Hi, we want to add an air shower for two people: the walk-through cabin in the wall between a gowning room and a cleanroom that blows dust off suits and works as an airlock. Buyers are smaller electronics and medical plants. I expect 200 a year. We'd sell at about 12,000 euros, so parts and labour should stay near 6,500.

It goes into a wall opening 1.4 m wide and 2.5 m high, and may take 2.8 m of floor length with the doors shut. Leave a way at least 600 mm wide right through with the doors fully open, and 1.5 m free between the shut doors. The floor carries two people of 90 kg. Air must leave at 20 m/s or more, cleaned by the 610 x 610 x 69 mm HEPA panels that customers stock, and be aimed by hand at least 25 degrees any way. In use only one door may open at a time; on a power cut or an emergency stop both must be free. No more than 50 N at the handle. Supply is 400 V three-phase, 2.2 kW at most. Rooms run at 10 to 35 C and everything gets wiped with 70% isopropanol.

The sides get built in, so filters, fans and lamps are serviced from inside. Cleanroom staff do the filters, so fingers must be safe (ISO 13857); electrics follow IEC 60204-1. Shipped mass is 700 kg at most with the skid, which is where our installers' lifting gear stops. They lift the cabin off with four M16 eye bolts (DIN 580) under a frame, pulling straight up. We're a sheet-metal shop: press tools must pay back within a year, and two fitters build each cabin.

## Design

## What the brief comes to

- Two people abreast do not fit a 1.4 m opening with blowing walls, so they stand one behind the other.
- Built-in sides mean that filters, fans and switchgear have to come out into the passage.
- For the lift I assume that two of the four eye bolts carry everything: 3,100 N each, or 2 × 3,100 / 9.81 = 632 kg.
- I design the jets for 25 m/s, which leaves room above 20 as filters load.

## Where the air plant and the doors go

| Choice | Options | Decision |
|---|---|---|
| Air plant | Filters and fans in the roof | Walls get thinner, but width is not short. Filters would be changed overhead, and the walls still need nozzles and return ducts. |
| | **Fan and filter in each wall cabinet** | Short air path, everything reached from the front, one basic cabinet built four times. |
| Cabinets a side | Three of 1,000 mm | 3,000 mm breaks the 2.8 m limit. |
| | **Two of 1,000 mm** | 2,000 mm body. |
| Doors | Single sliding leaf | Even for a 600 mm opening its fixed track takes 225 + 600 + 600 = 1,425 mm, too wide to go in with the cabin. |
| | **Hinged outward** | Adds nothing to the width when shut, and closes on a lip seal. |
| Locks | Bolt | Can jam while somebody pushes on the leaf. |
| | **Holding magnet, 1,800 N** | Lets go when current stops. |
| Inside faces | All stainless | Dear, and most of the shell is hidden. |
| | **Stainless lining, painted frame** | Serves the cost aim. |

The cabin is 1,240 × 2,000 × 2,330 mm, with 790 mm between the walls. At 2,180 mm only 1,868 mm would be left under the lock magnet, and tall people could hit their heads; 150 mm more give 2,018 and weigh 20 kg. Isolator and inner stop button stay low all the same: the isolator's handle is 1,794 mm above the tread, and IEC 60204-1 allows 1.9 m. The outer stop buttons, 1,780 mm above the floor, must come down by 80 mm: ISO 13850 recommends 1.7 m at most.

## 25 m/s out of a 225 mm wall

Each cabinet has six 30 mm jets. All 24 pass 24 × 0.000707 m² × 25 m/s = 0.42 m³/s, about 1,530 m³/h, or 380 a fan. The jets need ½ × 1.2 × 25² = 375 Pa. I estimate 30 Pa for the prefilter and 250 Pa for a spent HEPA filter, so 655 Pa of the fan's estimated 750.

The 280 mm wheel turns at 2,750 rpm. Its rim runs at 40 m/s and 1.2 × 40² is 1,920 Pa, so 750 Pa is a moderate demand on backward-leaning blades. An external-rotor motor sits inside the wheel, which keeps the fan flat. From the passage the wall holds:

- grille and prefilter, 16 mm
- air gap, 58.5 mm
- inlet ring, guard and motor spider, 14 mm
- scroll, 98 mm
- rear foot, 30 mm
- gap, 7.3 mm, and skin, 1.2 mm

Rubber mounts carry the fan. It goes in 8 mm low, is lifted on to its outlet foam, and packers slide under its feet.

## A filter seat that cannot be overtightened

Clamp bars draw the filter on to its 8 mm gasket until they seat on 74.5 mm pillars: 69 + 8 − 74.5 = 2.5 mm of squeeze, 31%. The filter stands on a sill meanwhile, so one person can change it.

## Nozzles that stay where they are aimed

A 70 mm ball sits in a silicone liner, which both seals and holds it. It tilts 30 degrees, until the spout meets the dish. At 4,800 nozzles a year, dish and cup get drawing tools, whose payback within a year must still be worked out from quotes; large panels get none.

## Doors, locks and the way out

Leaves are 712 × 2,071 × 40 mm: 1 mm steel skins on honeycomb, with a sealed glass unit that can be changed from inside. The frame is 60 mm deep, for leaf 40, squeezed seal 5 and stop 15. Closers are EN 1154 size 2. Their 13 N·m closing moment is 20 N at the handle, 654 mm from the hinge, and the ball catch is a light 8 N one. To open, size 2 may take 36 N·m, or 55 N.

Stop buttons cut the fan contactor and both magnets. Coil and magnets are switched in their live side, so an earth fault drops them.

## Floor, shell and lifting points

Eight cross channels leave at most 150 mm between legs. A 90 kg person on one foot, standing sideways, bends the bonded 1.2 + 1.2 mm sheets by 883 × (150/4 − 100/8) = 22,100 N·mm. Over 250 × 2.4²/6 = 240 mm³ that is 92 MPa.

The tread lies 51 mm above the floor, a step at each door where people could trip. So a ramp of 2 mm sheet, 395 mm long and 49 mm high, a slope of about 1 in 8, is screwed to the base before each door. Three channels carry it on legs at most 144 mm apart. The same foot, now pointing along the passage, loads it with 883 × (144/4 − 100/8) / (250 × 2²/6) = 125 MPa. The two ramps weigh 14 kg.

Cabinet skins are 1.2 mm with ribs against the plenum pressure. At 2 mm they would add 85 kg, and the heaviest estimate leaves only 50 under the 700 kg limit. Each lifting socket is welded to a 3 mm angle that leads its load into both walls.

## Service from the passage

Prefilters hang on fold-down grilles. The HEPA filter passes the 820 mm between rebates once the nozzle panel is off. Switchgear sits behind a keyed panel that opens only with the isolator off. A full 872 mm panel could not swing across 790 mm, so a fixed 110 mm infill narrows it to 762. Fan guards have 7 mm slots, with the nearest turning part 21 mm behind.

With a HEPA filter out, an arm could reach down through the fan outlet to the wheel. So the 3 mm holder behind the filter is cut as a grid of 39 mm squares with 5 mm bars, which adds 1.5 kg a cabinet. Air passes it at 0.4 m/s, for less than 1 Pa. In the outlet itself it runs at 8.4 m/s, and a guard there would draw on the 750 − 655 = 95 Pa left.

## Pieces, materials, processes

| Pieces | Material | Process and what it asks |
|---|---|---|
| Skins, posts, decks, base, roof | DC01, mostly 1 to 1.2 mm | Laser, fold, weld, powder coat; corner reliefs |
| Door frames and skins | DC01, 1.5 and 1 mm | Same; bond faces masked |
| Lining, ceiling, tread | 304, 0.8 to 1.2 mm | Laser, most folded, passivated |
| Ramps and their channels | 304, 2 and 1.2 mm | Laser, folded, welded, passivated |
| Nozzle dishes, cups | 304, 0.8 mm | Drawn and pierced; round bends |
| Nozzle balls; fan inlet rings | 304; DC01 | Spun |
| Nozzle liners | Silicone | Moulded |
| Scrolls, wheels, guards | DC01 | Laser; wrapper rolled, wheel balanced |
| Motor spiders | S235, 10 mm | Laser, drilled |
| Pillars, lifting sockets, nut plates | S235 bar | Turned or sawn, tapped |
| Handles and bases | 304 | Bent tube, turned bar |
| Window liners, fan packers | 5052 aluminium | Laser; liners rolled |
| Fan outlet gaskets | EPDM foam | Cut on a steel-rule die |
| Circuit boards | FR4 | Two layers |
| Skid | Pine | Sawn, nailed |

Bought: motors, filters, glass, hinges, closers, magnets, catches, lamps, stop buttons, switchgear, sensor, gauge, seals and fasteners.

## Order that lets welded boxes fit

1. Bolt the base to the skid, and stand the cabinets on it, with their fans and HEPA filters already in.
2. Bolt the cabinets in pairs, lay the tread, fit the door frames.
3. Lower the roof between the cabinets and draw them up to it. Slots give 3 mm either way; only then are the base screws tightened.
4. Wire, close and seal the roof, fit the lamps.
5. Fit grilles, nozzle panels, the operating panel and upper panels, then hang the doors.
6. Strap the ramps to the tread for the journey; they are screwed to the base once the cabin stands on its floor.

## Check against the brief

| Target | Verdict |
|---|---|
| Opening 1.4 × 2.5 m | Met: 1,240 wide, 2,357 high over the cable gland |
| Length 2.8 m | Met: 2,520 over the closer arms, 2,790 with ramps |
| Way 600 mm | Met: 687 at the fully open door, 746 between grille knobs |
| 1.5 m between doors | Met: 1,765 between handles |
| Two people of 90 kg | 92 MPa in the floor and 125 in the ramps under a whole sole; DC01 yields from 140 and 304 from 210. A heel loads them harder: that must be worked out, and the legs set closer if they yield. Then both are to be tested under a heel, and the ramps also for their grip when wiped wet |
| 20 m/s | To be tested; designed for 25 |
| Aim 25° | Met: 30° |
| HEPA size | Met: at least 612 mm between flanges, pillars cut for 69; buyers must confirm the 8 mm gasket |
| Interlock, free exit, IEC 60204-1 | To be tested, with the outer stop buttons lowered |
| 50 N at handle | Not shown: the closer may take 55 N to open, and the catch adds 9. It must be bought for (50 − 9) × 0.654 = 27 N·m at most, then tested |
| 2.2 kW | Met: 4 × 450 W for fans and about 100 for the rest, 1,900 W |
| 10 to 35 C, isopropanol | To be tested on paint, seals and acrylic, which alcohol can craze and which must then be replaced |
| Service from inside | Met for filters, fans and ceiling lamps; signal lamps are freed inside and drawn out at the cabin's ends |
| ISO 13857 | Met at the fan inlets: 7 mm slots at 21 mm; up to 8 mm is allowed at 20. Met at the outlets: with a HEPA filter out, 39 mm squares remain 360 mm above the wheel; up to 40 mm is allowed at 200. For filter work the isolator must be padlocked off and the wheel at rest all the same |
| 700 kg shipped | To be weighed: budget 580, heaviest estimate about 650 |
| M16 eye bolts | Thread met. Lift to be tested: the heaviest estimate, about 623 kg without the skid, puts 3,060 N on a socket, only 1% under the 3,100 assumed and with the load dead centre; the figure must be set again from the weighed cabin. Sockets, angles and welds must still be worked out for that load, with the safety factor usual for lifting, and proof-loaded before the first lift |
| 200 a year, 6,500 euros | Not costed: parts need quotes, and the two fitters' hours and the hoisting of filled cabinets must be worked out. Served by one basic cabinet repeated, a painted shell with stainless mostly inside, and drawing tools only for nozzles |

Weak spots, still open:

- The ramps have no side rails, and people can step off them from up to 49 mm; they need sloped sides.
- With a door at just 90 degrees, its inner handle narrows the way to 577 mm; buyers must say whether it has room to reach 93, which gives 611.
- Facing grilles must be lowered one at a time, which the manual must say.
- The gauge watches one filter of four; the others need taps too.
- The fans coast, as they have no brake; a label at the grilles must give their measured run-down time.

design.py (build123d, millimetres) builds the pieces and their assembly, and ends with product, the parts list, where each made piece names the folder of its shop programs. Its other words: bodies: what moves as one, the first standing still; joins: how the copies of a body hold; joints: a tree, each at 0 in the pose drawn; stops: copies that meet at the end of a range; loops: pins that close a linkage; couples: gears, screws, belts and cables; followers: pushed along until they touch; order: each copy with the way it comes from, and how far; show: about six seconds of the product at work; bends: pressed aside as the other moves; carries: the load of its use; yearly: how many are made in a year; spec: the ratings, loads, sizes and flows of such a product; drives: what moves each axis; harnesses: wires and cables with their ends, holds and runs, cut to length. Part 1 of 7:

FILE: design.py
"""Cleanroom air shower for two people: four blowing cabinets, two interlocked doors, on its shipping skid."""

import math
from collections import namedtuple

from build123d import *


# Turns that point a piece's z axis along the axes of the frame that it stands in.
UP, DOWN, FRONT, BACK, RIGHT, LEFT = (0, 0, 0), (180, 0, 0), (90, 0, 0), (-90, 0, 0), (0, 90, 0), (0, -90, 0)
ON, UNDER = (Align.CENTER, Align.CENTER, Align.MIN), (Align.CENTER, Align.CENTER, Align.MAX)
SIDES = (-1, 1)

# ---- Cabin. Heights count from the underside of the base.
WIDTH, DEPTH, HEIGHT = 1240, 2000, 2330
BASE_H = 50
WALL = 225  # thickness of a side cabinet
PASSAGE = WIDTH - 2 * WALL
MODULE = DEPTH / 2  # length of a side cabinet
CEILING_Z = 2165
THIN = 1  # lining, decks, ribs and roof
SHEET = 1.2  # skins, base, tread and filter seats
STOUT = 1.5  # door frames, fan cheeks and bearers
STRIKE_THREAD, HINGE_THREAD, FRAME_THREAD, CLOSER_THREAD, ARMATURE_THREAD = 3, 4, 5, 5, 6  # each in a plate of one diameter
LONG_RADIUS = 3  # inside the bends that the long brake makes
CORNER_GAP = 0.3  # between the bends of two flanges
RELIEF = 1.5  # slit beside a bend that ends inside the blank
CLOSE_FIT, FREE_FIT = 0.2, 0.5  # of a cut hole or edge on what it takes
SLOT_PLAY = 3  # either way, for the screws between weldments
FLOAT_HOLE, WIDE_WASHER, WIDE_WASHER_T = 9, 15, 1  # an M5 screw into a weldment floats 2 every way
PILLAR_D, PILLAR_HOLE, PILLAR_SPIGOT, PILLAR_SPIGOT_L = 12, 7, 6.8, 1  # welded stops under panels and clamp bars
PILLAR_BORES = {5: (10, 4.2, 13.5), 6: (13, 5, 17)}  # by thread: its depth, core, drilled depth
PLATE_CORNER = 5  # radius on plates that hands meet
EDGE_BREAK = 0.4  # on small turned pieces
CLEAR = {3: 3.4, 4: 4.5, 5: 5.5, 6: 6.6, 8: 9, 10: 11, 16: 17.5}  # ISO 273 medium
TAPPING_PILOT = 3.2  # for ST4.2
SEAM_W, SEAM_DEPTH, BEAD_W, BEAD_H = 6, 2.5, 3, 0.5  # sealant in the shell's grooves and over its butt joints

# ---- Skid
SKID_L, SKID_SHIFT = 2210, -10
RUNNER_W, RUNNER_H = 40, 105
SLAT_W, SLAT_T, SLATS = 100, 15, 12
SLAT_Y = [SKID_SHIFT + (SKID_L - SLAT_W) * (n / (SLATS - 1) - 0.5) for n in range(SLATS)]
SKID_H = RUNNER_H + SLAT_T
RUNNER_X = (-(WIDTH - RUNNER_W) / 2, 0, (WIDTH - RUNNER_W) / 2)
NAIL_D, NAIL_L, NAIL_HEAD, NAIL_HEAD_T, NAIL_INSET = 2.8, 65, 6.5, 1.2, 28  # driven flush, so far from the ends of a slat

# ---- Base
CHANNEL_W, CHANNEL_PITCH, CHANNELS = 100, 250, 8  # their legs carry the tread
CHANNEL_SLOT, CHANNEL_SLOT_PITCH = (440, 60), 480  # cut from their webs for weight
ANCHOR_X, ANCHOR_Y = (WIDTH - WALL) / 2, CHANNEL_PITCH * (CHANNELS - 1) / 2  # M10 floor anchors, where the base is levelled on shims
ANCHOR_ACCESS, ANCHOR_PLUG_ROOM = 30, 44  # for a socket, and round the plug that closes its hole
FLOOR_Z, BAY_FLOOR_Z = BASE_H + SHEET, BASE_H + THIN  # tops of the tread and of the cabinet floors
RAMP_W, RAMP_L, RAMP_H, RAMP_T = 720, 395, 49, 2  # as wide as the doorway; the lip under an open leaf hangs down to 50
RAMP_CHANNEL_W, RAMP_CHANNELS, RAMP_CHANNEL_ENDS = 144, 3, (6, 330)  # the ends count from the cabin
RAMP_EAR, RAMP_EAR_H, RAMP_SCREW_Z = 40, 36, 18  # beside the ramp, where a key reaches the screws

# ---- Side cabinet: x along the wall from its middle, y from the passage into the wall.
POST_W = 62
OPENING = MODULE - 2 * POST_W
POST_X = (MODULE - POST_W) / 2
REBATE, REBATE_W = 18, 28  # seat of the lining panels
SEAM_FLANGE, POST_LAP = 25, 22
DECK_LUG_W, DECK_LUG_H = 8, 20  # on each post's lap, under the fan deck
SHELF_LIP, SHELF_BACK, SHELF_RETURN = 45, 20, 25  # flanges of floor, decks and cap
LIP_L = OPENING - 2 * (REBATE_W + CLOSE_FIT)
FAN_DECK_Z, UPPER_DECK_Z = 555, 1630
HAT_W, HAT_BRIM = 40, 15  # ribs, stiffeners and bearers
RIB_H, RIB_L = 20, 1020
BASE_SCREW_X, BASE_SCREW_Y = 300, (60, 180)
JOINT_BOLT_Y, JOINT_BOLT_Z = 100, (330, 2050)  # below and above the plenums
ROOF_SCREW_Z = (2215, 2280)
LINTEL_Z, LINTEL_FACE, LINTEL_LIP = 2152, 20, 12  # the operating panel swings out below the ceiling light
EYE_THREAD, EYE_DEPTH, EYE_CORE, EYE_DRILLED = 16, 30, 14, 42  # four DIN 580 eye bolts lift the cabin off its skid
SOCKET_D, SOCKET_L = 25, 55
LIFT_LEG, LIFT_T, LIFT_L = 35, 3, 100  # the angle that leads each socket's load into both walls
EYE_X, EYE_Y = (size - SHEET - LIFT_T - SOCKET_D / 2 for size in (MODULE / 2, WALL))
CAULK_W = 5  # in the corners of the upper decks
FRAME_SCREW_Z = (400, 900, 1520, 2050)
CONDUIT_D, CONDUIT_AT, CONDUIT_PAST = 25, (-380, 190), 15  # leads the fan cable through the plenum
CONDUIT_L = UPPER_DECK_Z - FAN_DECK_Z + 2 * CONDUIT_PAST
CONDUIT_LANE, BUSH_RIM, BUSH_L = 4, 3, 10  # its cables lie so far off its axis
TAP_COLLAR, TAP_STEP, TAP_NIPPLE, TAP_H, TAP_BORE = 12, 3, 4.5, 15, 2.5
TAP_HOLE, TAP_X, TAP_Y = 8, 380, (100, 190)  # pressure taps after and before the filter
TAP_SPIGOT = TAP_HOLE - 0.2
EARTH_STUD_L, EARTH_AT, ROOF_EARTH_AT, PANEL_EARTH_AT = 16, (-400, 90), (-310, 0, 2250), (-20, 165)  # on deck, roof rail and operating panel
LUG_T, LUG_HOLE, LUG_RING, LUG_L, LUG_BARREL, LUG_BARREL_L = 0.8, 6.5, 11, 16, 3.9, 5  # DIN 46234 ring lug 6-2.5
GLAND_HOLE, GLAND_H, GLAND_AT = 20.2, 27, (-250, WALL / 2)  # M20 x 1.5 supply gland
SENSOR_D, SENSOR_L, SENSOR_Z = 18, 55, 500  # M18 x 1 infrared sensor
STRIP_T = 0.8

# ---- Lining panels
PANEL_GAP = 2
PANEL_W = OPENING - 2 * PANEL_GAP
LOW_SEAM_Z, HIGH_SEAM_Z = 580, 1650
PANEL_Z = (LOW_SEAM_Z + HIGH_SEAM_Z) / 2
NOZZLE_PANEL_H = HIGH_SEAM_Z - LOW_SEAM_Z - PANEL_GAP
UPPER_PANEL_H = LINTEL_Z - HIGH_SEAM_Z - 1.5 * PANEL_GAP
UPPER_PANEL_Z = HIGH_SEAM_Z + (PANEL_GAP + UPPER_PANEL_H) / 2
PANEL_SCREW_X = 422
PANEL_THREAD, PANEL_PILLAR_L = 5, REBATE - THIN
NOZZLE_SCREW_Z, UPPER_SCREW_Z = (630, PANEL_Z, 1600), (1700, 2115)
DECK_SCREW_OFF = 12  # from the seams, in the middle of a nozzle panel
DECK_SCREW_Z = (LOW_SEAM_Z + DECK_SCREW_OFF, HIGH_SEAM_Z - DECK_SCREW_OFF)
TAPE_W, TAPE_T, TAPE_SQUEEZE = 8, 5, 0.34
PANEL_RIM = REBATE - TAPE_T * (1 - TAPE_SQUEEZE)  # the rim's edge presses into the tape

# ---- Nozzles: z from the lining's face into the wall.
NOZZLE_PITCH, NOZZLE_COUNT = (500, 370), (2, 3)  # along the wall, and upward
NOZZLE_T = 0.8
DISH_D, DISH_MOUTH, DISH_FLOOR, DISH_DEPTH = 162, 138, 126, 30
NOZZLE_HOLE = 144
CUP_D, CUP_MOUTH, CUP_FLOOR = 170, 148, 132
DRAW_RADIUS, BOWL_RADIUS = 4, 14
BALL_D, JET_D, SOCKET_HOLE = 70, 30, 67.5
JET_LIP = 2  # inside radius at the spout
BALL_BACK = 25  # from the ball's centre to its inlet
LINER_D, LINER_L, LINER_GRIP = 80, 20, 0.7
BALL_DEPTH, CUP_DEPTH = DISH_DEPTH + LINER_L / 2, DISH_DEPTH + LINER_L - THIN
NOZZLE_STUD_CIRCLE = 92
NOZZLE_TILT = 30  # the spout meets the dish's rim

# ---- Return grille and prefilter
GRILLE_LOW, GRILLE_TOP = 56, LOW_SEAM_Z - PANEL_GAP / 2
GRILLE_Z = (GRILLE_LOW + GRILLE_TOP) / 2
SLOT_L, SLOT_W, SLOT_PITCH, SLOTS = 84, 10, (100, 26), (7, 14)
PIVOT_D, PIVOT_HOLE, PIVOT_Y, PIVOT_Z = 5, 5.2, 9.5, 62.5
PIVOT_GRIP = THIN + SHEET + PANEL_GAP + 0.2
GRILLE_HEEL = 11  # the lower rim is cut back to swing clear of the floor's lip
PIN_HEAD, PIN_HEAD_T, PIN_TIP, PIN_GROOVE, PIN_GROOVE_W = 8, 1.5, 3, 4, 0.8  # groove for DIN 6799 size 4
GRILLE_SWING = 87.5  # the turn button lies on the tread; facing grilles are lowered one at a time
HOLD_D, HOLD_L, HOLD_AT = 15, 15, (60, 566)  # a magnet faces the fan deck's lip and keeps the unlatched grille up, which takes 0.6 N
PREFILTER_W, PREFILTER_H, PREFILTER_T, PREFILTER_Z = 738, 420, 15, 290  # G3 panel
FILTER_RAIL_L, FILTER_RAIL_FOOT, FILTER_RAIL_TOE = 854, 21, 12  # the lower rail closes the gap between the legs of the tape
FILTER_STOP_H, FILTER_STOP_PLAY = 8, 1
FILTER_STUD, FILTER_STUD_X, FILTER_STUD_OFF = 4, 250, 12
BUTTON_D, BUTTON_HOLE, BUTTON_Z, BUTTON_TURN = 16, 16.3, 533, 90
BUTTON_SPINDLE, BUTTON_RING, BUTTON_CORD, BUTTON_RING_Z = 9, 6.5, 1.5, -6  # the O-ring is squeezed 13% and brakes the spindle
KEEPER_L, KEEPER_W, KEEPER_H, CAM_REACH, CAM_LEAD_IN = 50, 22, 12, 14, 1
PAD_L, PAD_W, PAD_T, PAD_SQUEEZE = 30, 8, 2, 0.3
KEEPER_Y = REBATE - PAD_T + PAD_SQUEEZE

# ---- HEPA filter and its seat
HEPA, HEPA_T, HEPA_RIM = 610, 69, 20  # 610 x 610 x 69 mini-pleat panel, EN 1822 H13
HEPA_GASKET, HEPA_GASKET_W, HEPA_GASKET_T, HEPA_SQUEEZE = 604, 16, 8, 2.5
SEAT_OPENING = 580  # its weld lies behind the holder, off the gasket's face
REACH_CELLS, REACH_BAR = 13, 5  # a grid across the holder's opening keeps arms off the fan's wheel
REACH_CELL = (HEPA - 2 * HEPA_RIM + REACH_BAR) / REACH_CELLS - REACH_BAR  # ISO 13857 allows squares of 40 at 200 from the wheel
HEPA_PLEATS = 50
SEAT_Y, LEDGE_Y, SEAT_FLANGE = 155, 85, 25
HOLDER_T, EAR_W, EAR_CORNER = 3, 30, 5
SILL_H = 55  # the holder's lower flange reaches past the middle of the filter that stands on it
HOLDER_Y = SEAT_Y - HOLDER_T
CLAMP_X, CLAMP_THREAD, CLAMP_PILLAR_L = 320, 6, HEPA_T + HEPA_GASKET_T - HEPA_SQUEEZE  # the bars seat on the pillars at the gasket's squeeze
HEPA_FRONT_Y = HOLDER_Y - CLAMP_PILLAR_L
CLAMP_L, CLAMP_W, CLAMP_H, CLAMP_T = 670, 26, 12, 2
GUIDE_L, GUIDE_H, GUIDE_PLAY = 536, 35, 2
CLAMP_Z = [PANEL_Z + side * (HEPA - CLAMP_W - 2) / 2 for side in SIDES]

# ---- Fan: origin on its axis in the front cheek's outer face, y up, z toward the passage
FAN_Y, FAN_Z = 88.5, 330
SCROLL_W = 95
SCROLL_TOP, SCROLL_STEP = 165, 20  # the spiral opens by one step in each quarter
SCROLL_LEFT, SCROLL_LOW, SCROLL_RIGHT = (SCROLL_TOP + n * SCROLL_STEP for n in (1, 2, 3))
SCROLL_RADII = [SCROLL_TOP + 8 + n * SCROLL_STEP for n in range(3)]
TONGUE_X, TONGUE_RUN, TONGUE_ANGLE, TONGUE_RADIUS = 92, 57, 30, 10
CHEEK_LAND = 8
OUTLET_H = 215
OUTLET_L, OUTLET_X = SCROLL_RIGHT - TONGUE_X, (SCROLL_RIGHT + TONGUE_X) / 2
OUTLET_RIM, OUTLET_CORNER, OUTLET_T, OUTLET_FOAM = 20, 5, 3, 10
WHEEL_D, WHEEL_EYE, WHEEL_PLATE_T, WHEEL_HOLE = 280, 186, 2, 286
BLADES, BLADE_L, BLADE_W, BLADE_TAB = 9, 66, 45, 20
BLADE_AT = (86, -74)  # middle of a flat blade that leans backward
INLET_D, INLET_THROAT, INLET_L, INLET_RADIUS, INLET_NOSE, INLET_T = 332, 180, 39, 20, 2.5, 1
INLET_CIRCLE = 312
GUARD_T, GUARD_SLOT, GUARD_PITCH, GUARD_RINGS, GUARD_RIM = 3, 7, 10, 6, 6  # ISO 13857 allows slots of 8 at 20 from the rotor
GUARD_SPOKES, GUARD_SPOKE_W = 12, 5
SPIDER_T, SPIDER_ARM = 10, 20  # on spider and cheek the motor sways at 75 Hz and more, well above its 46 turns a second
STATOR_D, STATOR_L, ROTOR_D, MOTOR_L, MOTOR_CIRCLE = 92, 22, 102, 82, 70
MOTOR_SPIGOT, MOTOR_SPIGOT_H, ROTOR_PILOT, MOTOR_NIPPLE, MOTOR_NIPPLE_H = 30, 3, 20, 16, 9
BEARING_BORE, BEARING_D, BEARING_W = 15, 35, 11  # 6202
BEARING_AT = (-20, -68)
MOTOR_Z = INLET_T + GUARD_T  # the stator's face on the spider
WHEEL_Z = MOTOR_Z - MOTOR_L
FOOT_L, FOOT_W, FOOT_H, FOOT_T, FOOT_DROP = 440, 30, 48, 3, 218
FOOT_NOTCH_L, FOOT_NOTCH_W = 60, 20
MOUNT_D, MOUNT_FREE, MOUNT_SAG, MOUNT_PLATE, MOUNT_PITCH, MOUNT_OFF = 20, 20, 1, 2, 400, 18
MOUNT_H = MOUNT_FREE - MOUNT_SAG  # under the fan and its gasket; it bounces at 21 Hz, less than half its speed
MOUNT_Y = (FAN_Y - MOUNT_OFF, FAN_Y + SCROLL_W + 2 * STOUT + MOUNT_OFF)
PACKER_W, PACKER_T = 24, 8  # the fan goes in lower by this, is lifted on to its gasket, and the packers are slid under its feet
BEARER_TOP = FAN_Z - FOOT_DROP - PACKER_T - MOUNT_H
BEARER_L, BEARER_END = 190, 220
FAN_RPM, FAN_TORQUE = 2750, 1.15  # 380 m3/h, for six jets
FAN_BAR, JET_BAR = 0.0075, 0.00375  # before the HEPA filter, and behind the nozzles for 25 m/s

# ---- Roof
ROOF_H = HEIGHT - CEILING_Z
ROOF_FLANGE, CEILING_STUD = 30, 5
ROOF_RIB_Y = (-705, -235, 235, 705)
ROOF_FIXINGS = [(side * (PASSAGE / 2 - 17), y) for side in SIDES for y in (-915, -470, 0, 470, 915)] + [(0, y) for y in ROOF_RIB_Y]
CABLE_HOLE, CABLE_BORE, CABLE_Z, CABLE_X = 30, 24, 2190, 250
POWER_Y, SIGNAL_Y = 570, 770  # where the 400 V and the 24 V cables pass the rails
LID_W, LID_L, LID_T = 850, 1960, 0.8
LIGHT, LIGHT_T, LIGHT_RIM, LIGHT_Y, LIGHT_NIPPLE, LIGHT_NIPPLE_H = 300, 11, 20, 470, 14, 10
LIGHT_SEAL, LIGHT_SEAL_W, LIGHT_GROOVE = 297, 3, 2  # square foam cord in the lamp's back
HAND_HOLE = (220, 150, 30)  # behind each lamp, for its plug and the door's: across, along, corner

# ---- Door frame and leaf: x from the middle, y from the end face into the cabin.
FRAME_W, FRAME_D = 35, 60
DOORWAY, HEAD_Z = PASSAGE - 2 * FRAME_W, CEILING_Z - FRAME_W
STOP, STOP_RADIUS = 15, 2  # square tube behind the leaf
NUT_PLATE_L, SHOE_BACKING_L, CLOSER_BACKING_L, CATCH_BLOCK_L = 25, 78, 190, 50
NUT_PLATE_W, NUT_PLATE_HEEL = FRAME_D - 2 * STOUT, (NUT_PLATE_L + FRAME_THREAD) / 2
SIDE_STOP_L = HEAD_Z - FLOOR_Z - STOP
DOOR_GAP = 4
LEAF_W, LEAF_LOW, LEAF_TOP = DOORWAY - 2 * DOOR_GAP, 55, HEAD_Z - DOOR_GAP
LEAF_H, LEAF_Z = LEAF_TOP - LEAF_LOW, (LEAF_TOP + LEAF_LOW) / 2
LEAF_T, LEAF_SKIN, LEAF_LAP = 40, 1, 12
LEAF_GLUE = 0.5  # polyurethane bond line all round the inner tray
EDGE_Y, EDGE_BAR_W = 15, 20  # line of the fittings in the leaf's edges
DOOR_SEAL_W, DOOR_SEAL_H, DOOR_SEAL_FOOT, DOOR_SEAL_LIP = 9, 6.5, 0.8, 1.2  # the leaf bends the lip down to 5
SWEEP_FREE = 5  # height of the lip under the leaf, which trails on to the level tread as the door shuts
SWEEP_H = LEAF_LOW - FLOOR_Z + 0.2  # bent up by the tread, and pressing on it
WINDOW_W, WINDOW_H, WINDOW_R, WINDOW_Z = 470, 1298, 62, 1208
BORDER, GLAZING_LAP, GLAZING_LIP = 20, 8, 2.5
PANE_T, GLAZING_BED, GLAZING_SQUEEZE, GLAZING_SKIRT = 4, 3, 0.5, 10  # the sealed unit is as large as the border and lies behind the outer skin
GLAZING_PLAY, RETAINER_HOOK, RETAINER_LAP, RETAINER_LIP = 3, 6, 14, 4  # it goes in through the inner skin; the retainer hooks behind that and laps the glass
WINDOW_ROOM = GLAZING_PLAY + RETAINER_HOOK
PANE_DEPTH = LEAF_SKIN + GLAZING_BED
SIGN_W, SIGN_H, SIGN_T, SIGN_CORNER, SIGN_X, SIGN_Z = 68, 95, 2, 5, 139, 714
HINGE_Z = (234, 1382, 1912)
HINGE_L, KNUCKLE_D = 106, 16
HINGE_PIN, HINGE_T, HINGE_RING, HINGE_REACH = 9, 3, 1, 36
HINGE_X, HINGE_Y = -(DOORWAY - DOOR_GAP) / 2, -8.5
HINGE_SCREWS = ((-4, 10), (4, 27), (-4, 44))  # off the line of fittings, and from the hinge's joint
HINGE_BAR_PAST = 60
DOOR_SWING = 159  # the closer's back-check brakes the leaf from 70 degrees on; here its body meets the cabinet
HANDLE_D, HANDLE_X, HANDLE_Z, HANDLE_CENTRES, HANDLE_OFF, HANDLE_BEND = 25, 296, 1015, 275, 65, 40
HANDLE_WALL, SPIGOT_L, SET_SCREW_AT, SET_SCREW_L = 4, 14, 7, 6  # the wall gives the M4 set screws their thread
ROSE_D, ROSE_T, ROSE_CHAMFER = 32, 4, 1
SPIGOT_D = HANDLE_D - 2 * HANDLE_WALL - 0.4
SPIGOT_GROOVE, SPIGOT_GROOVE_W = HANDLE_D - 2 * SET_SCREW_L, 5  # the set screws end flush
SLEEVE_D, SLEEVE_WALL, SLEEVE_L = 16, 3, LEAF_T - 2 * LEAF_SKIN
CATCH_Z, STRIKE_H, STRIKE_LIP = 1018, 37, 6
CATCH_D, CATCH_L, CATCH_BALL, CATCH_STROKE, CATCH_PROUD = 12, 22, 8, 2.5, 1
STRIKE_SCREWS, STRIKE_HOLE = 24, 4  # apart, and the room for their sunk heads in the jamb
CLOSER_X, CLOSER_Z = -185, 2092
CLOSER_L, CLOSER_OVER, CLOSER_H, CLOSER_D, CLOSER_EAR = 148, 180, 40, 54, 6
CLOSER_SCREWS = (165, 20)  # apart
PINION_OFF, PINION_D = 26, 14
MAIN_ARM, ARM_Z, FOREARM_Z, ARM_PIN = 225, 2140, 2152, 8
SHOE_X, SHOE_L, SHOE_H, SHOE_T, SHOE_PIN_X, SHOE_OFF = -100, 48, 22, 4, -114, 25
SHOE_SCREW_X = (-98, -84)
LOCK_X, LOCK_Z = 200, 2090
MAGNET_L, MAGNET_H, MAGNET_T = 170, 41, 30
ARMATURE_L, ARMATURE_H, ARMATURE_T, ARMATURE_PAD = 130, 33, 11, 2
GUIDE_PIN, GUIDE_PIN_L, GUIDE_PIN_HOLE, GUIDE_PIN_PITCH = 4, 8, 5, 100  # they let the armature rock but not turn
LOCK_Y = LEAF_T + ARMATURE_PAD + ARMATURE_T
LOCK_BRACKET_W, LOCK_BRACKET_H, LOCK_BRACKET_T, BRACKET_THREAD, MAGNET_THREAD = 26, 50, 3, 5, 4
LOCK_SCREWS, LOCK_SCREW_Y, LOCK_SCREW_Z, LOCK_LEAD_HOLE = 140, 77, 2149, 8
LOCK_NIPPLE, LOCK_NIPPLE_H, LOCK_LEAD_BORE = 7, 6, 5
LOCK_BACKING_W, LOCK_BACKING_H, LOCK_BACKING_HOLE = 40, 28, 11  # the hole clears the grommet's lip
REED_D, REED_L, REED_X = 10, 25, 300

# ---- Outside controls
CONTROL_HOLE, CONTROL_THREAD = 22.3, 22  # IEC 60947-5-1
RED_Z, GREEN_Z, STOP_Z = 1980, 1880, 1780
LAMP_D, LAMP_H = 30, 17
COLLAR_D, COLLAR_BORE, COLLAR_H, COLLAR_T = 70, 62, 37, 2
MUSHROOM_D, MUSHROOM_TOP, STOP_TRAVEL = 40, 34, 5
INNER_STOP_Z, LEGEND_D = 1250, 60  # on the middle post, open to the palm
STOP_CABLE_Y, STOP_CABLE_HOLE, STOP_TIE_Z = 105, 12, 1400
LAMP_PITCH, CONTACT_PITCH, CONTACT_H, CLAMP_DEPTH = 12, 10, 38, 37  # terminals behind the panel

# ---- Switchgear and operating panel in the top of the right front cabinet
GEAR_W, GEAR_H, GEAR_Y, GEAR_Z = 720, 310, 185, 1845
GEAR_SCREWS = (560, 204)  # apart
DIN_L, DIN_X, DIN_W, DIN_H, DIN_T = 500, -65, 35, 7.5, 1  # IEC 60715 rail
DIN_SPARE = 6.4  # bare rail at the right end
RIVET_D, RIVET_HOLE, RIVET_HEAD, RIVET_CROWN, RIVET_BULB, RIVET_PITCH = 4.8, 4.9, 9.5, 1.7, 7, 180  # ISO 15979
DUCT_W, DUCT_H, DUCT_WALL, DUCT_SCREWS = 30, 45, 1.5, 280
DUCT_X, DUCT_Y = 345, 138  # two ducts and two risers frame the plate
DUCT_L, RISER_L = 2 * DUCT_X + DUCT_W, 2 * DUCT_Y - DUCT_W
DUCT_SLOT, DUCT_PITCH, DUCT_SILL = 8, 20, 8
COVER_SKIRT, COVER_T, COVER_BARB = 5, 1, 0.5
CONTROL_BOARD, CONTROL_BOARD_X = (130, 130), 255
DISPLAY_BOARD = (140, 80)
BOARD_T, BOARD_INSET, BOARD_POST, BOARD_CORNER, BOARD_HOLE = 1.6, 5, 10, 2, 3.2
MIDDLE_POSTS = 88  # apart, behind the rows of terminals
KEYPAD_W, KEYPAD_H, KEYPAD_T, KEYS, KEY_PITCH = 170, 110, 1, 5, 30
CONSOLE_DROP = 115  # keypad and speaker stand this far below the panel's middle
DIGITS, DIGITS_AT = (41, 28), (-20, 14)
STATUS_D, STATUS_AT = 5, [(35, 14 + n * 11) for n in (-1, 0, 1)]
SPEAKER_X, SPEAKER_W, SPEAKER_SCREWS, TAGS_AT, TAG_PITCH = -150, 66, 53, (29, 0, -8), 12
SOUND_HOLE, SOUND_PITCH, SOUND_RINGS = 4, 8, (6, 12, 18)  # holes in each ring before the speaker
GAUGE_X, GAUGE_D, GAUGE_BODY, BARB_PITCH, BARB_DEPTH = 370, 74, 66, 30, 52
INFILL_W, INFILL_REBATE = 110, 14  # narrows the bay beside the exit, so that its door swings right across the passage
INFILL_X, BAY_DOOR_W, BAY_DOOR_X = OPENING / 2 - INFILL_W, PANEL_W - INFILL_W, -INFILL_W / 2
BAY_MOUTH_X = (REBATE_W - INFILL_REBATE - INFILL_W) / 2  # middle of the clear opening
PANEL_HINGE_AT, PANEL_HINGE_Z = (-434.5, -4.5), (1690, 1915)  # on the middle post
PANEL_HINGE_L, PANEL_KNUCKLE, PANEL_FLAG_T, PANEL_FLAG_REACH = 60, 8, 1.5, 17
PANEL_PIN, PANEL_PIN_L = 5, 10  # the open panel lifts off below the ceiling; shut, the lintel keeps it down
BUFFER_D, BUFFER_H, BUFFER_STUD_L, BUFFER_X, BUFFER_Z = 20, 25, 10, -345, 1970
PANEL_SWING, PANEL_HUNG = 168, 165  # it folds back along the wall, its buffer on the next cabinet's post; so, clear of the lamps, it is hung on its pins
LATCH_X, LATCH_REACH, LATCH_KEY = INFILL_X - INFILL_REBATE - 10, 22, 8
ROTARY_W, ROTARY_H = 54, 25  # the drive on the main breaker's toggle
SHAFT, SHAFT_PLAY, SHAFT_PROUD, SHAFT_HUB, SHAFT_HUB_L = 6, 0.4, 15, 16, 10  # square, and so far into the handle
ISOLATOR_W, ISOLATOR_T, ISOLATOR_BUSH, ISOLATOR_TURN = 65, 8, 11, 90
ISOLATOR_PEG, ISOLATOR_PEG_AT = 4, 24  # keeps the plate from turning
GRIP_D, GRIP_L, GRIP_W, GRIP_H, PADLOCK_HOLE = 44, 60, 14, 34, 8
TAIL_SLOT, TAIL_Y = (22, 4), -47  # for the keypad's flat lead
POLE_W, STARTER_W, ENTRY_DEPTH = 17.8, 45, 6
Housing = namedtuple("Housing", "width height depth nose shoulder poles")
TERMINAL = Housing(5.2, 47.7, 42, 33.4, 31.5, 1)
HOUSINGS = {
    "Main breaker": Housing(4 * POLE_W, 85, 68, 45, 44, 4),
    "Control breaker": Housing(POLE_W, 85, 68, 45, 44, 1),
    "Contactor": Housing(STARTER_W, 58, 73, 35, 51, 5),
    "Overload relay": Housing(STARTER_W, 78, 80, 45, 56, 4),
    "Power supply": Housing(40, 125, 113, 110, 100, 4),
    "Terminal": TERMINAL._replace(width=3 * TERMINAL.width, poles=3),
    "Earth terminal": TERMINAL,
    "End clamp": Housing(8, 45, 30, 20, 22, 0),
}

# ---- Currents
CONTROL_VOLTS = 24
AMPS = {"fan": 0.85, "supply": 0.5, "board": 2, "coil": 0.13, "lock": 0.17, "light": 0.5, "lamp": 0.02, "sensor": 0.03, "display": 0.15, "voice": 0.4, "signal": 0.01}

# ---- Cables and what holds them
Cable = namedtuple("Cable", "kind d colours")
SUPPLY_CABLE = Cable("5x2.5 cable", 10.6, ("brown", "black", "grey", "blue", "green-yellow"))
FAN_CABLE = Cable("4x1 cable", 7, ("brown", "black", "grey", "green-yellow"))
DIN_47100 = ("white", "brown", "green", "yellow", "grey", "pink", "blue")
POST_CABLE, DOOR_CABLE, LIGHT_CABLE = Cable("7x0.5 cable", 7.1, DIN_47100), Cable("4x0.34 cable", 5.2, DIN_47100), Cable("2x0.34 cable", 4.6, DIN_47100)
SENSOR_CABLE = Cable("3x0.34 screened cable", 5.2, ("brown", "blue", "black"))
HOSE = Cable("silicone hose", 6, ())
TIE_BASE, TIE_BASE_T, TIE_BRIDGE, TIE_H, TIE_SLOT = 28, 2, 14, 6, 5.5
TIE_Z = TIE_H + 4  # to the middle of a tied bundle
BACK_Y = WALL - SHEET
FAN_TIE_X, FAN_TIE_Z, FAN_PLUG_Z, DRIP_Z, SPIDER_TIE = -200, (1920, 1780, 460, 300), 380, 220, 96
POST_TIE_X, POST_STRIP_X, SENSOR_TIE_Y = 420, 375, 130
RAIL_TIE_X, TRUNK_TIE_Y, BRANCH = 310, 470, 50
BRANCH_TIE_X, PLUG_X, LEAD_TIE_X, LIGHT_PLUG_Y, DOOR_PLUG_Y = -140, -70, 40, 420, 630  # all within a hand's reach of the holes behind the lamps
PANEL_TIE_X, PANEL_TIE_Z = (-150, -385), (1930, 1880)  # above the isolator, and upright beside the hinge
DECK_TIE_X, DECK_TIE_Y = (20, -290), 70

# ---- Sockets of the two boards: the middle of the pin row, and the nets from pin 1 on
Socket = namedtuple("Socket", "x y nets")
SOCKET_Y = CONTROL_BOARD[1] / 2 - 8  # the mouths are flush with the edge
CONSOLE_NETS = ["+5V", "GND", "CLOCK", "DATA", "LATCH", "KEYS", "VOICE+", "VOICE-"]
CONTROL_SOCKETS = {
    "J1": Socket(-47, SOCKET_Y - 2, ["24V_IN", "GND"]),
    "J2": Socket(-24, SOCKET_Y, ["+24V", "ENTRY_RED", "ENTRY_GREEN", "STOP_A1", "STOP_A2", "STOP_B1", "STOP_B2"]),
    "J3": Socket(0, SOCKET_Y, ["ENTRY_LOCK", "GND", "+24V", "ENTRY_SHUT"]),
    "J4": Socket(18.5, SOCKET_Y, ["EXIT_LOCK", "GND", "+24V", "EXIT_SHUT"]),
    "J5": Socket(35, SOCKET_Y, ["+24V", "LIGHT"]),
    "J6": Socket(50, SOCKET_Y, ["+24V", "LIGHT"]),
    "J7": Socket(-7, -SOCKET_Y, ["+24V", "GND", "OCCUPIED"]),
    "J8": Socket(15, -SOCKET_Y, ["+24V", "EXIT_RED", "EXIT_GREEN", "+24V", "STOP_A1", "+24V", "STOP_B1"]),
    "J9": Socket(42, -SOCKET_Y, ["COIL", "GND", "+24V", "RUNNING"]),
    "J10": Socket(38, -32, CONSOLE_NETS),
    "J11": Socket(-25, -SOCKET_Y, ["STOP_A2", "COIL_FEED", "STOP_B2", "LOCK_FEED"]),
}
DISPLAY_SOCKETS = {
    "J1": Socket(-38, -31, CONSOLE_NETS),
    "J2": Socket(0, -22, ["GND", *(f"KEY{n + 1}" for n in range(KEYS))]),
    "J3": Socket(-61, -18, CONSOLE_NETS[6:]),
}

# ---- Standard parts, by thread
CAP_HEAD = {4: (7, 3), 5: (8.5, 4), 6: (10, 5), 8: (13, 6)}  # ISO 4762: head, key
SUNK_KEY = {3: 2, 4: 2.5, 6: 4}  # ISO 10642
NUT = {3: (5.5, 2.4), 4: (7, 3.2), 5: (8, 4.7), 6: (10, 5.2), 10: (16, 8.4)}  # ISO 4032: flats, height
WASHER = {5: (5.3, 10, 1), 6: (6.4, 12, 1.6), 10: (10.5, 20, 2)}  # ISO 7089: bore, outside, thickness
CLINCH = {4: (5.4, 7.9, 2), 6: (8.7, 11, 4)}  # shank, body, height
STANDOFF = {3: 4.2}


# ======== Places of fasteners: each lies in the face that bears the head, with z out of that face


def spots(points, way=UP):
    return [Location(point, way) for point in points]


def within(frames, places):
    """Each of the places in each of the frames."""
    return [frame * place for frame in frames for place in places]


def raised(places, by):
    return within(places, [Pos(0, 0, by)])


def behind(places, by):
    """The far side of what a screw passes through, looking the other way."""
    return within(places, [Location((0, 0, -by), DOWN)])


def grid(pitch_x, pitch_y, count_x=2, count_y=2):
    return [Pos((i - (count_x - 1) / 2) * pitch_x, (j - (count_y - 1) / 2) * pitch_y) for i in range(count_x) for j in range(count_y)]


def circle_of(diameter, count, start=0):
    return [Rot(0, 0, start + n * 360 / count) * Pos(diameter / 2, 0) for n in range(count)]


ANCHORS = grid(2 * ANCHOR_X, 2 * ANCHOR_Y)
HALVES = [Rot(0, 0, 0), Rot(0, 0, 180)]  # the far half of the cabin repeats the near one
CABINETS = within(HALVES, [Location((-PASSAGE / 2, side * MODULE / 2, 0), (0, 0, 90)) for side in SIDES])  # left front, left rear, right rear, right front

BASE_SCREWS = spots((side * BASE_SCREW_X, y, BAY_FLOOR_Z) for side in SIDES for y in BASE_SCREW_Y)
RAMP_SCREWS = spots(((side * (RAMP_W + RAMP_EAR) / 2, 0, RAMP_SCREW_Z) for side in SIDES), FRONT)  # in the cabin's end face
PANEL_SCREWS, UPPER_SCREWS = (spots(((side * PANEL_SCREW_X, 0, z) for side in SIDES for z in rows), FRONT) for rows in (NOZZLE_SCREW_Z, UPPER_SCREW_Z))
DECK_SCREWS = spots(((0, 0, z) for z in DECK_SCREW_Z), FRONT)
ROOF_SCREWS = spots(((side * POST_X, -THIN, z) for side in SIDES for z in ROOF_SCREW_Z), FRONT)
CLAMP_PILLARS = spots(((side * CLAMP_X, HOLDER_Y, z) for z in CLAMP_Z for side in SIDES), FRONT)
NOZZLE_HOLES = grid(*NOZZLE_PITCH, *NOZZLE_COUNT)
PIVOTS = [Location((side * (PANEL_W / 2 - THIN), PIVOT_Y, PIVOT_Z), way) for side, way in zip(SIDES, (RIGHT, LEFT))]
INLET_SCREWS, MOTOR_SCREWS = circle_of(INLET_CIRCLE, 4, 45), circle_of(MOTOR_CIRCLE, 4, 45)
BLADE_PLACES = [Rot(0, 0, n * 360 / BLADES) * Pos(*BLADE_AT) for n in range(BLADES)]

RAIL_HOLES = spots(((THIN, y, CABLE_Z - CEILING_Z) for y in (-POWER_Y, POWER_Y, SIGNAL_Y)), RIGHT)
RIB_HOLES = spots(((side * CABLE_X, -ROOF_FLANGE / 2, CABLE_Z - CEILING_Z) for side in SIDES), FRONT)  # 24 V; 400 V in the middle ribs and a door's lead in the outer ones
LIGHT_SCREWS = grid(LIGHT - LIGHT_RIM, LIGHT - LIGHT_RIM)

JAMB_HINGE_SCREWS = spots(((-DOORWAY / 2 + HINGE_T, EDGE_Y + off, z - up) for z in HINGE_Z for off, up in HINGE_SCREWS), RIGHT)
LEAF_HINGE_SCREWS = spots(((-LEAF_W / 2 - HINGE_T, EDGE_Y + off, z + up) for z in HINGE_Z for off, up in HINGE_SCREWS), LEFT)
HANDLE_FEET = spots(((HANDLE_X, 0, HANDLE_Z + side * HANDLE_CENTRES / 2) for side in SIDES), FRONT)
CLOSER_SEAT = Location((CLOSER_X, 0, CLOSER_Z), FRONT)
SHOE_SCREWS = spots(((x, 0, FOREARM_Z) for x in SHOE_SCREW_X), FRONT)
STRIKE_SEATS = spots(((DOORWAY / 2, EDGE_Y, CATCH_Z + side * STRIKE_SCREWS / 2) for side in SIDES), LEFT)
BRACKET_SEATS = spots(((LOCK_X + side * LOCK_SCREWS / 2, FRAME_D, LOCK_SCREW_Z) for side in SIDES), BACK)
LOCK_BACKING = Location((LOCK_X, FRAME_D - STOUT, HEAD_Z + STOUT), (0, 0, 180))
BACKING_LEAD = Location((0, 0, LOCK_SCREW_Z - HEAD_Z - STOUT), FRONT)
BACKING_THREADS = within([BACKING_LEAD], grid(LOCK_SCREWS, 0, 2, 1))
MAGNET_SCREWS = within([Pos(0, LOCK_SCREW_Y - LOCK_Y, MAGNET_H / 2)], grid(LOCK_SCREWS, 0, 2, 1))
CATCH_SEAT = Location((LEAF_W / 2, EDGE_Y, CATCH_Z), RIGHT)
ARMATURE_SEAT = Location((LOCK_X, LEAF_T, LOCK_Z), BACK)
GUIDE_PINS = grid(GUIDE_PIN_PITCH, 0, 2, 1)

DIN_HOLES = grid(RIVET_PITCH, 0, 3, 1)
RAIL_RIVETS = within([Pos(DIN_X, 0)], DIN_HOLES)
DUCT_PLACES = within(HALVES, [Pos(0, -DUCT_Y)])  # lower, upper
RISER_PLACES = within(HALVES, [Location((-DUCT_X, 0, 0), (0, 0, 90))])  # left, right
DUCT_HOLES, RISER_HOLES = grid(DUCT_SCREWS, 0, 3, 1), grid(GEAR_SCREWS[1], 0, 2, 1)
DUCT_FIXINGS = within(DUCT_PLACES, DUCT_HOLES) + within(RISER_PLACES, RISER_HOLES)
CONTROL_HOLES = grid(*(size - 2 * BOARD_INSET for size in CONTROL_BOARD)) + grid(0, MIDDLE_POSTS, 1, 2)
CONTROL_POSTS = within([Pos(CONTROL_BOARD_X, 0)], CONTROL_HOLES)
DISPLAY_POSTS = grid(*(size - 2 * BOARD_INSET for size in DISPLAY_BOARD))

# Sections of the round sheet pieces, as radius, height and the inside radius of the bend.
DISH_SECTION = [(DISH_D / 2, 0), (DISH_MOUTH / 2, 0, DRAW_RADIUS), (DISH_FLOOR / 2, DISH_DEPTH, BOWL_RADIUS), (SOCKET_HOLE / 2, DISH_DEPTH)]
CUP_SECTION = [(SOCKET_HOLE / 2, CUP_DEPTH), (CUP_FLOOR / 2, CUP_DEPTH, BOWL_RADIUS), (CUP_MOUTH / 2, 0, DRAW_RADIUS), (CUP_D / 2, 0)]
CUP_STUDS = circle_of(NOZZLE_STUD_CIRCLE, 3)

# The closer's four-bar linkage, in plan.
PINION, SHOE_PIN = Vector(CLOSER_X, -PINION_OFF), Vector(SHOE_PIN_X, -SHOE_OFF)
ELBOW = PINION + Vector(0, -MAIN_ARM)
FOREARM = (ELBOW - SHOE_PIN).length


def transit_holes(end):
    """In the second slat from the skid's front (-1) or rear (1)"""
    return [(side * ANCHOR_X, round(end * ANCHOR_Y - SLAT_Y[1 if end < 0 else -2])) for side in SIDES]


def heading(way):
    return math.degrees(math.atan2(way.Y, way.X))


# ======== Features that many pieces share


def folded(points, t):
    """A folded sheet seen end on. The points run along one face with the metal on their left; a third number is an inside radius other than t."""
    face = [Vector(point[0], point[1]) for point in points]
    ways = [(b - a).normalized() for a, b in zip(face, face[1:])]
    lefts = [Vector(-way.Y, way.X) for way in ways]
    mitres = [lefts[0], *((a + b) / (1 + a.dot(b)) for a, b in zip(lefts, lefts[1:])), lefts[-1]]
    other = [point + mitre * t for point, mitre in zip(face, mitres)]
    radii = [point[2] if len(point) > 2 else t for point in points[1:-1]]
    turns_left = [a.cross(b).Z > 0 for a, b in zip(ways, ways[1:])]
    with BuildSketch(mode=Mode.PRIVATE) as sketch:
        with BuildLine():
            FilletPolyline(*face, radius=[r + t if left else r for r, left in zip(radii, turns_left)])
            FilletPolyline(*other, radius=[r if left else r + t for r, left in zip(radii, turns_left)])
            Line(face[0], other[0])
            Line(face[-1], other[-1])
        make_face()
    return sketch.sketch


def channel(width, legs, t, radius=None):
    """A U with its back on the x axis."""
    return folded([(-width / 2, legs), (-width / 2, 0, radius or t), (width / 2, 0, radius or t), (width / 2, legs)], t)


def angle(foot, leg, t):
    """An L with its heel at the origin."""
    return folded([(0, leg), (0, 0), (foot, 0)], t)


def hat(width, height, brim, t):
    """A top hat with its brims on the x axis."""
    half, top = width / 2, height - t
    return folded([(-half - brim, 0), (-half, 0), (-half, top), (half, top), (half, 0), (half + brim, 0)], t)


def frame_of(width, height, rim):
    with BuildSketch(mode=Mode.PRIVATE) as sketch:
        Rectangle(width, height)
        Rectangle(width - 2 * rim, height - 2 * rim, mode=Mode.SUBTRACT)
    return sketch.sketch


def sector(radius, start, sweep):
    with BuildSketch(mode=Mode.PRIVATE) as sketch:
        with BuildLine():
            arc = CenterArc((0, 0), radius, start, sweep)
            Polyline(arc @ 1, (0, 0), arc @ 0)
        make_face()
    return sketch.sketch


def window(inset):
    """The window's outline, so far inside the border's outer edge."""
    with BuildSketch(mode=Mode.PRIVATE) as sketch:
        RectangleRounded(WINDOW_W - 2 * inset, WINDOW_H - 2 * inset, WINDOW_R - inset)
    return sketch.sketch


def layer(sketch, low, high, mode=Mode.ADD):
    """Extrudes a sketch from one height to another."""
    extrude(Plane.XY.offset(low) * sketch, high - low, dir=(0, 0, 1), mode=mode)


def turned(*profile, mode=Mode.ADD):
    """Revolves an outline of (radius, z) about z."""
    with BuildSketch(Plane.XZ, mode=Mode.PRIVATE) as half:
        Polygon(*profile, align=None)
    revolve(half.sketch, Axis.Z, mode=mode)


def disc(diameter, low, high, mode=Mode.ADD):
    with Locations((0, 0, low)):
        Cylinder(diameter / 2, high - low, align=ON, mode=mode)


def slab(length, width, low, high, mode=Mode.ADD):
    with Locations((0, 0, low)):
        Box(length, width, high - low, align=ON, mode=mode)


def hexagon(flats, low, high, mode=Mode.ADD):
    with BuildSketch(mode=Mode.PRIVATE) as sketch:
        RegularPolygon(flats / 2, 6, major_radius=False)
    layer(sketch.sketch, low, high, mode)


def pierce(places, diameter, reach=5):
    """Holes through what lies within reach of each place, along its z."""
    with Locations(*places):
        Cylinder(diameter / 2, 2 * reach, mode=Mode.SUBTRACT)


def slots(places, diameter, reach=5):
    """Like holes, but drawn out along each place's y."""
    with BuildSketch(mode=Mode.PRIVATE) as slot:
        SlotCenterToCenter(2 * SLOT_PLAY, diameter, rotation=90)
    for place in places:
        extrude(place * slot.sketch, reach, both=True, mode=Mode.SUBTRACT)


def tray(length, width, depth, t, radius=None):
    """A panel with its face on z = 0 and four flanges folded down, which meet at the corners below the reliefs."""
    relief = (radius or t) + t + CORNER_GAP
    with BuildPart(mode=Mode.PRIVATE) as panel:
        extrude(Plane((0, 0, 0), (1, 0, 0), (0, 1, 0)) * channel(length, depth, t, radius), width / 2 - relief, both=True)
        extrude(Plane((0, 0, 0), (0, -1, 0), (1, 0, 0)) * channel(width, depth, t, radius), length / 2 - relief, both=True)
        with GridLocations(length - t, 0, 2, 1):
            slab(t, width - 2 * t - CORNER_GAP, -depth, -relief)
        with GridLocations(0, width - t, 1, 2):
            slab(length - 2 * t - CORNER_GAP, t, -depth, -relief)
    return panel.part


def tapped_plate(length, width, holes, thread):
    """As thick as its thread is wide."""
    with BuildPart() as plate:
        slab(length, width, 0, thread)
        pierce(holes, thread, thread)
    return plate.part


def pillar(length, thread):
    """Its spigot finds a hole in the sheet, where it is welded; its end is the stop for what the screw draws down."""
    depth, core, drilled = PILLAR_BORES[thread]
    with BuildPart() as post:
        disc(PILLAR_D, 0, length)
        disc(PILLAR_SPIGOT, -PILLAR_SPIGOT_L, 0)
        disc(thread, length - depth, length, Mode.SUBTRACT)
        turned((0, length), (core / 2, length), (core / 2, length - drilled + 0.18 * core), (0, length - drilled), mode=Mode.SUBTRACT)
    return post.part


# ======== Skid and base


def make_skid_runner():
    with BuildPart() as runner:
        Box(RUNNER_W, SKID_L, RUNNER_H, align=ON)
    return runner.part


def make_skid_slat():
    with BuildPart() as slat:
        Box(WIDTH, SLAT_W, SLAT_T, align=ON)
    return slat.part


def drilled_slat(end):
    with BuildPart() as slat:
        add(make_skid_slat())
        pierce(transit_holes(end), CLEAR[10], SLAT_T)
    return slat.part


def make_front_drilled_slat():
    return drilled_slat(-1)


def make_rear_drilled_slat():
    return drilled_slat(1)


def make_base_plate():
    with BuildPart() as plate:
        add(Pos(0, 0, BASE_H) * tray(WIDTH, DEPTH, BASE_H, SHEET, LONG_RADIUS))
        pierce(within(CABINETS, BASE_SCREWS), CLINCH[6][0])
        pierce(raised(ANCHORS, BASE_H), ANCHOR_ACCESS)
        pierce(within(HALVES, within([Pos(0, -DEPTH / 2)], RAMP_SCREWS)), CLINCH[6][0])
    return plate.part


def make_base_channel():
    with BuildPart() as member:
        extrude(Plane.YZ * channel(CHANNEL_W, BASE_H - SHEET, SHEET), WIDTH / 2 - SHEET - LONG_RADIUS, both=True)
        pierce(grid(2 * ANCHOR_X, 0, 2, 1), CLEAR[10])
        with BuildSketch():
            with GridLocations(CHANNEL_SLOT_PITCH, 0, 2, 1):
                SlotOverall(*CHANNEL_SLOT)
        extrude(amount=SHEET, mode=Mode.SUBTRACT)
    return member.part


def make_tread():
    with BuildPart() as tread:
        Box(PASSAGE - 1, DEPTH, SHEET, align=ON)
    return tread.part


def make_ramp():
    """Stands on the floor before a door; the screws in its ears hold it to the base, and their slots allow for the base's shims."""
    with BuildPart() as ramp:
        extrude(Plane.YZ * folded([(0, 0), (0, RAMP_H), (-RAMP_L, RAMP_T)], RAMP_T), RAMP_W / 2, both=True)
        with Locations((0, -RAMP_T / 2)):
            slab(RAMP_W + 2 * RAMP_EAR, RAMP_T, 0, RAMP_EAR_H)
        slots(RAMP_SCREWS, CLEAR[6])
    return ramp.part


def make_ramp_channel():
    """Lies on the floor like the base's channels, with its legs cut to the ramp's slope."""
    rise, (near, far) = (RAMP_H - RAMP_T) / RAMP_L, RAMP_CHANNEL_ENDS
    top = RAMP_H - RAMP_T * math.hypot(1, rise)
    with BuildPart() as member:
        extrude(Plane.XZ.offset(near) * channel(RAMP_CHANNEL_W, RAMP_H, SHEET), far - near, dir=(0, -1, 0))
        with BuildSketch(Plane.YZ):
            Polygon((0, -RAMP_T), (0, top), (-RAMP_L, top - rise * RAMP_L), (-RAMP_L, -RAMP_T), align=None)
        extrude(amount=RAMP_W, both=True, mode=Mode.INTERSECT)
    return member.part


# ======== Side cabinet


def cabinet_skin():
    """The right half of a cabinet's shell: end wall, side and seam flange in one sheet."""
    with BuildPart(mode=Mode.PRIVATE) as skin:
        layer(folded([(MODULE / 2, 0), (MODULE / 2, WALL, LONG_RADIUS), (0, WALL, LONG_RADIUS), (0, WALL - SEAM_FLANGE)], SHEET), BASE_H, HEIGHT)
    return skin.part


def make_control_skin():
    with BuildPart() as skin:
        add(cabinet_skin())
        pierce(spots(((MODULE / 2, WALL / 2, z) for z in (RED_Z, GREEN_Z, STOP_Z)), RIGHT), CONTROL_HOLE)
    return skin.part


def make_plain_skin():
    with BuildPart() as skin:
        mirror(cabinet_skin(), Plane.YZ)
    return skin.part


def make_joint_skin():
    """Serves on both sides of a joint between cabinets, once upside down."""
    with BuildPart() as skin:
        add(cabinet_skin())
        pierce(spots(((MODULE / 2, JOINT_BOLT_Y, z) for z in JOINT_BOLT_Z), RIGHT), CLEAR[6])
    return skin.part


def make_right_post():
    """Rebate for the lining, face to the passage, and a lap on the end wall. The lap's lug sets the fan deck's height, and through the HEPA seat the upper deck's."""
    edge, end = OPENING / 2, MODULE / 2 - SHEET
    with BuildPart() as post:
        corners = [(*corner, LONG_RADIUS) for corner in ((edge, REBATE), (edge, 0), (end, 0))]
        layer(folded([(edge - REBATE_W, REBATE), *corners, (end, POST_LAP)], SHEET), BASE_H, HEIGHT)
        with Locations((end - SHEET / 2, POST_LAP + DECK_LUG_W / 2)):
            slab(SHEET, DECK_LUG_W, FAN_DECK_Z - DECK_LUG_H, FAN_DECK_Z)
        pierce(raised(PANEL_SCREWS + UPPER_SCREWS, -REBATE), PILLAR_HOLE)
        pierce(ROOF_SCREWS, CLINCH[6][0])
        pierce(PIVOTS, PIVOT_HOLE)
        pierce(spots((((MODULE - FRAME_D) / 2, 0, z) for z in FRAME_SCREW_Z), FRONT), FLOAT_HOLE)
    return post.part


def make_left_post():
    with BuildPart() as post:
        mirror(make_right_post(), Plane.YZ)
    return post.part


def make_sensor_post():
    with BuildPart() as post:
        add(make_left_post())
        pierce([Location((-POST_X, 0, SENSOR_Z), FRONT)], SENSOR_D + FREE_FIT)
        pierce([Location((-POST_X, 0, INNER_STOP_Z), FRONT)], CONTROL_HOLE)
    return post.part

def make_lintel():
    """Carries the posts' face and rebate on across the top of the opening."""
    with BuildPart() as lintel:
        extrude(Plane.YZ * folded([(0, LINTEL_FACE), (0, 0), (REBATE, 0), (REBATE, -LINTEL_LIP)], THIN), OPENING / 2, both=True)
        with BuildSketch():
            RectangleRounded(OPENING, 2 * (REBATE - THIN - CORNER_GAP), LONG_RADIUS)
            Rectangle(LIP_L, WALL)
        extrude(amount=LINTEL_FACE, both=True, mode=Mode.INTERSECT)
    return lintel.part


def make_bay_infill():
    """Widens the post beside the switchgear bay: it carries the filter gauge, and the rebate that the operating panel latches behind."""
    end, foot, bend = OPENING / 2, HIGH_SEAM_Z + (TAPE_W - PANEL_GAP) / 2, 2 * SHEET + CORNER_GAP
    with BuildPart() as infill:
        layer(folded([(INFILL_X - INFILL_REBATE, REBATE), (INFILL_X, REBATE), (INFILL_X, 0), (end, 0), (end, REBATE - LONG_RADIUS)], SHEET), foot + bend, LINTEL_Z)
        with Locations((INFILL_X, REBATE)):  # the rebate ends between the lips of deck and lintel
            for low, high in ((foot, UPPER_DECK_Z + SHELF_LIP + CLOSE_FIT), (LINTEL_Z - LINTEL_LIP - CLOSE_FIT, LINTEL_Z)):
                slab(2 * INFILL_REBATE, 2 * (SHEET + CORNER_GAP), low, high, Mode.SUBTRACT)
        extrude(Plane.YZ.offset(INFILL_X + LONG_RADIUS) * Pos(0, foot) * angle(REBATE, REBATE, SHEET), INFILL_W - 2 * LONG_RADIUS, dir=(1, 0, 0))
        pierce([Location((GAUGE_X, 0, GEAR_Z), FRONT)], GAUGE_BODY + FREE_FIT)
    return infill.part


def inside_post():
    """Corners along the inside of the right post, from its rebate to the end wall."""
    end, post, lap = MODULE / 2 - SHEET, OPENING / 2 + SHEET, POST_LAP + CLOSE_FIT
    return [(post, REBATE + SHEET), (post, SHEET), (end - SHEET, SHEET), (end - SHEET, lap), (end, lap)]
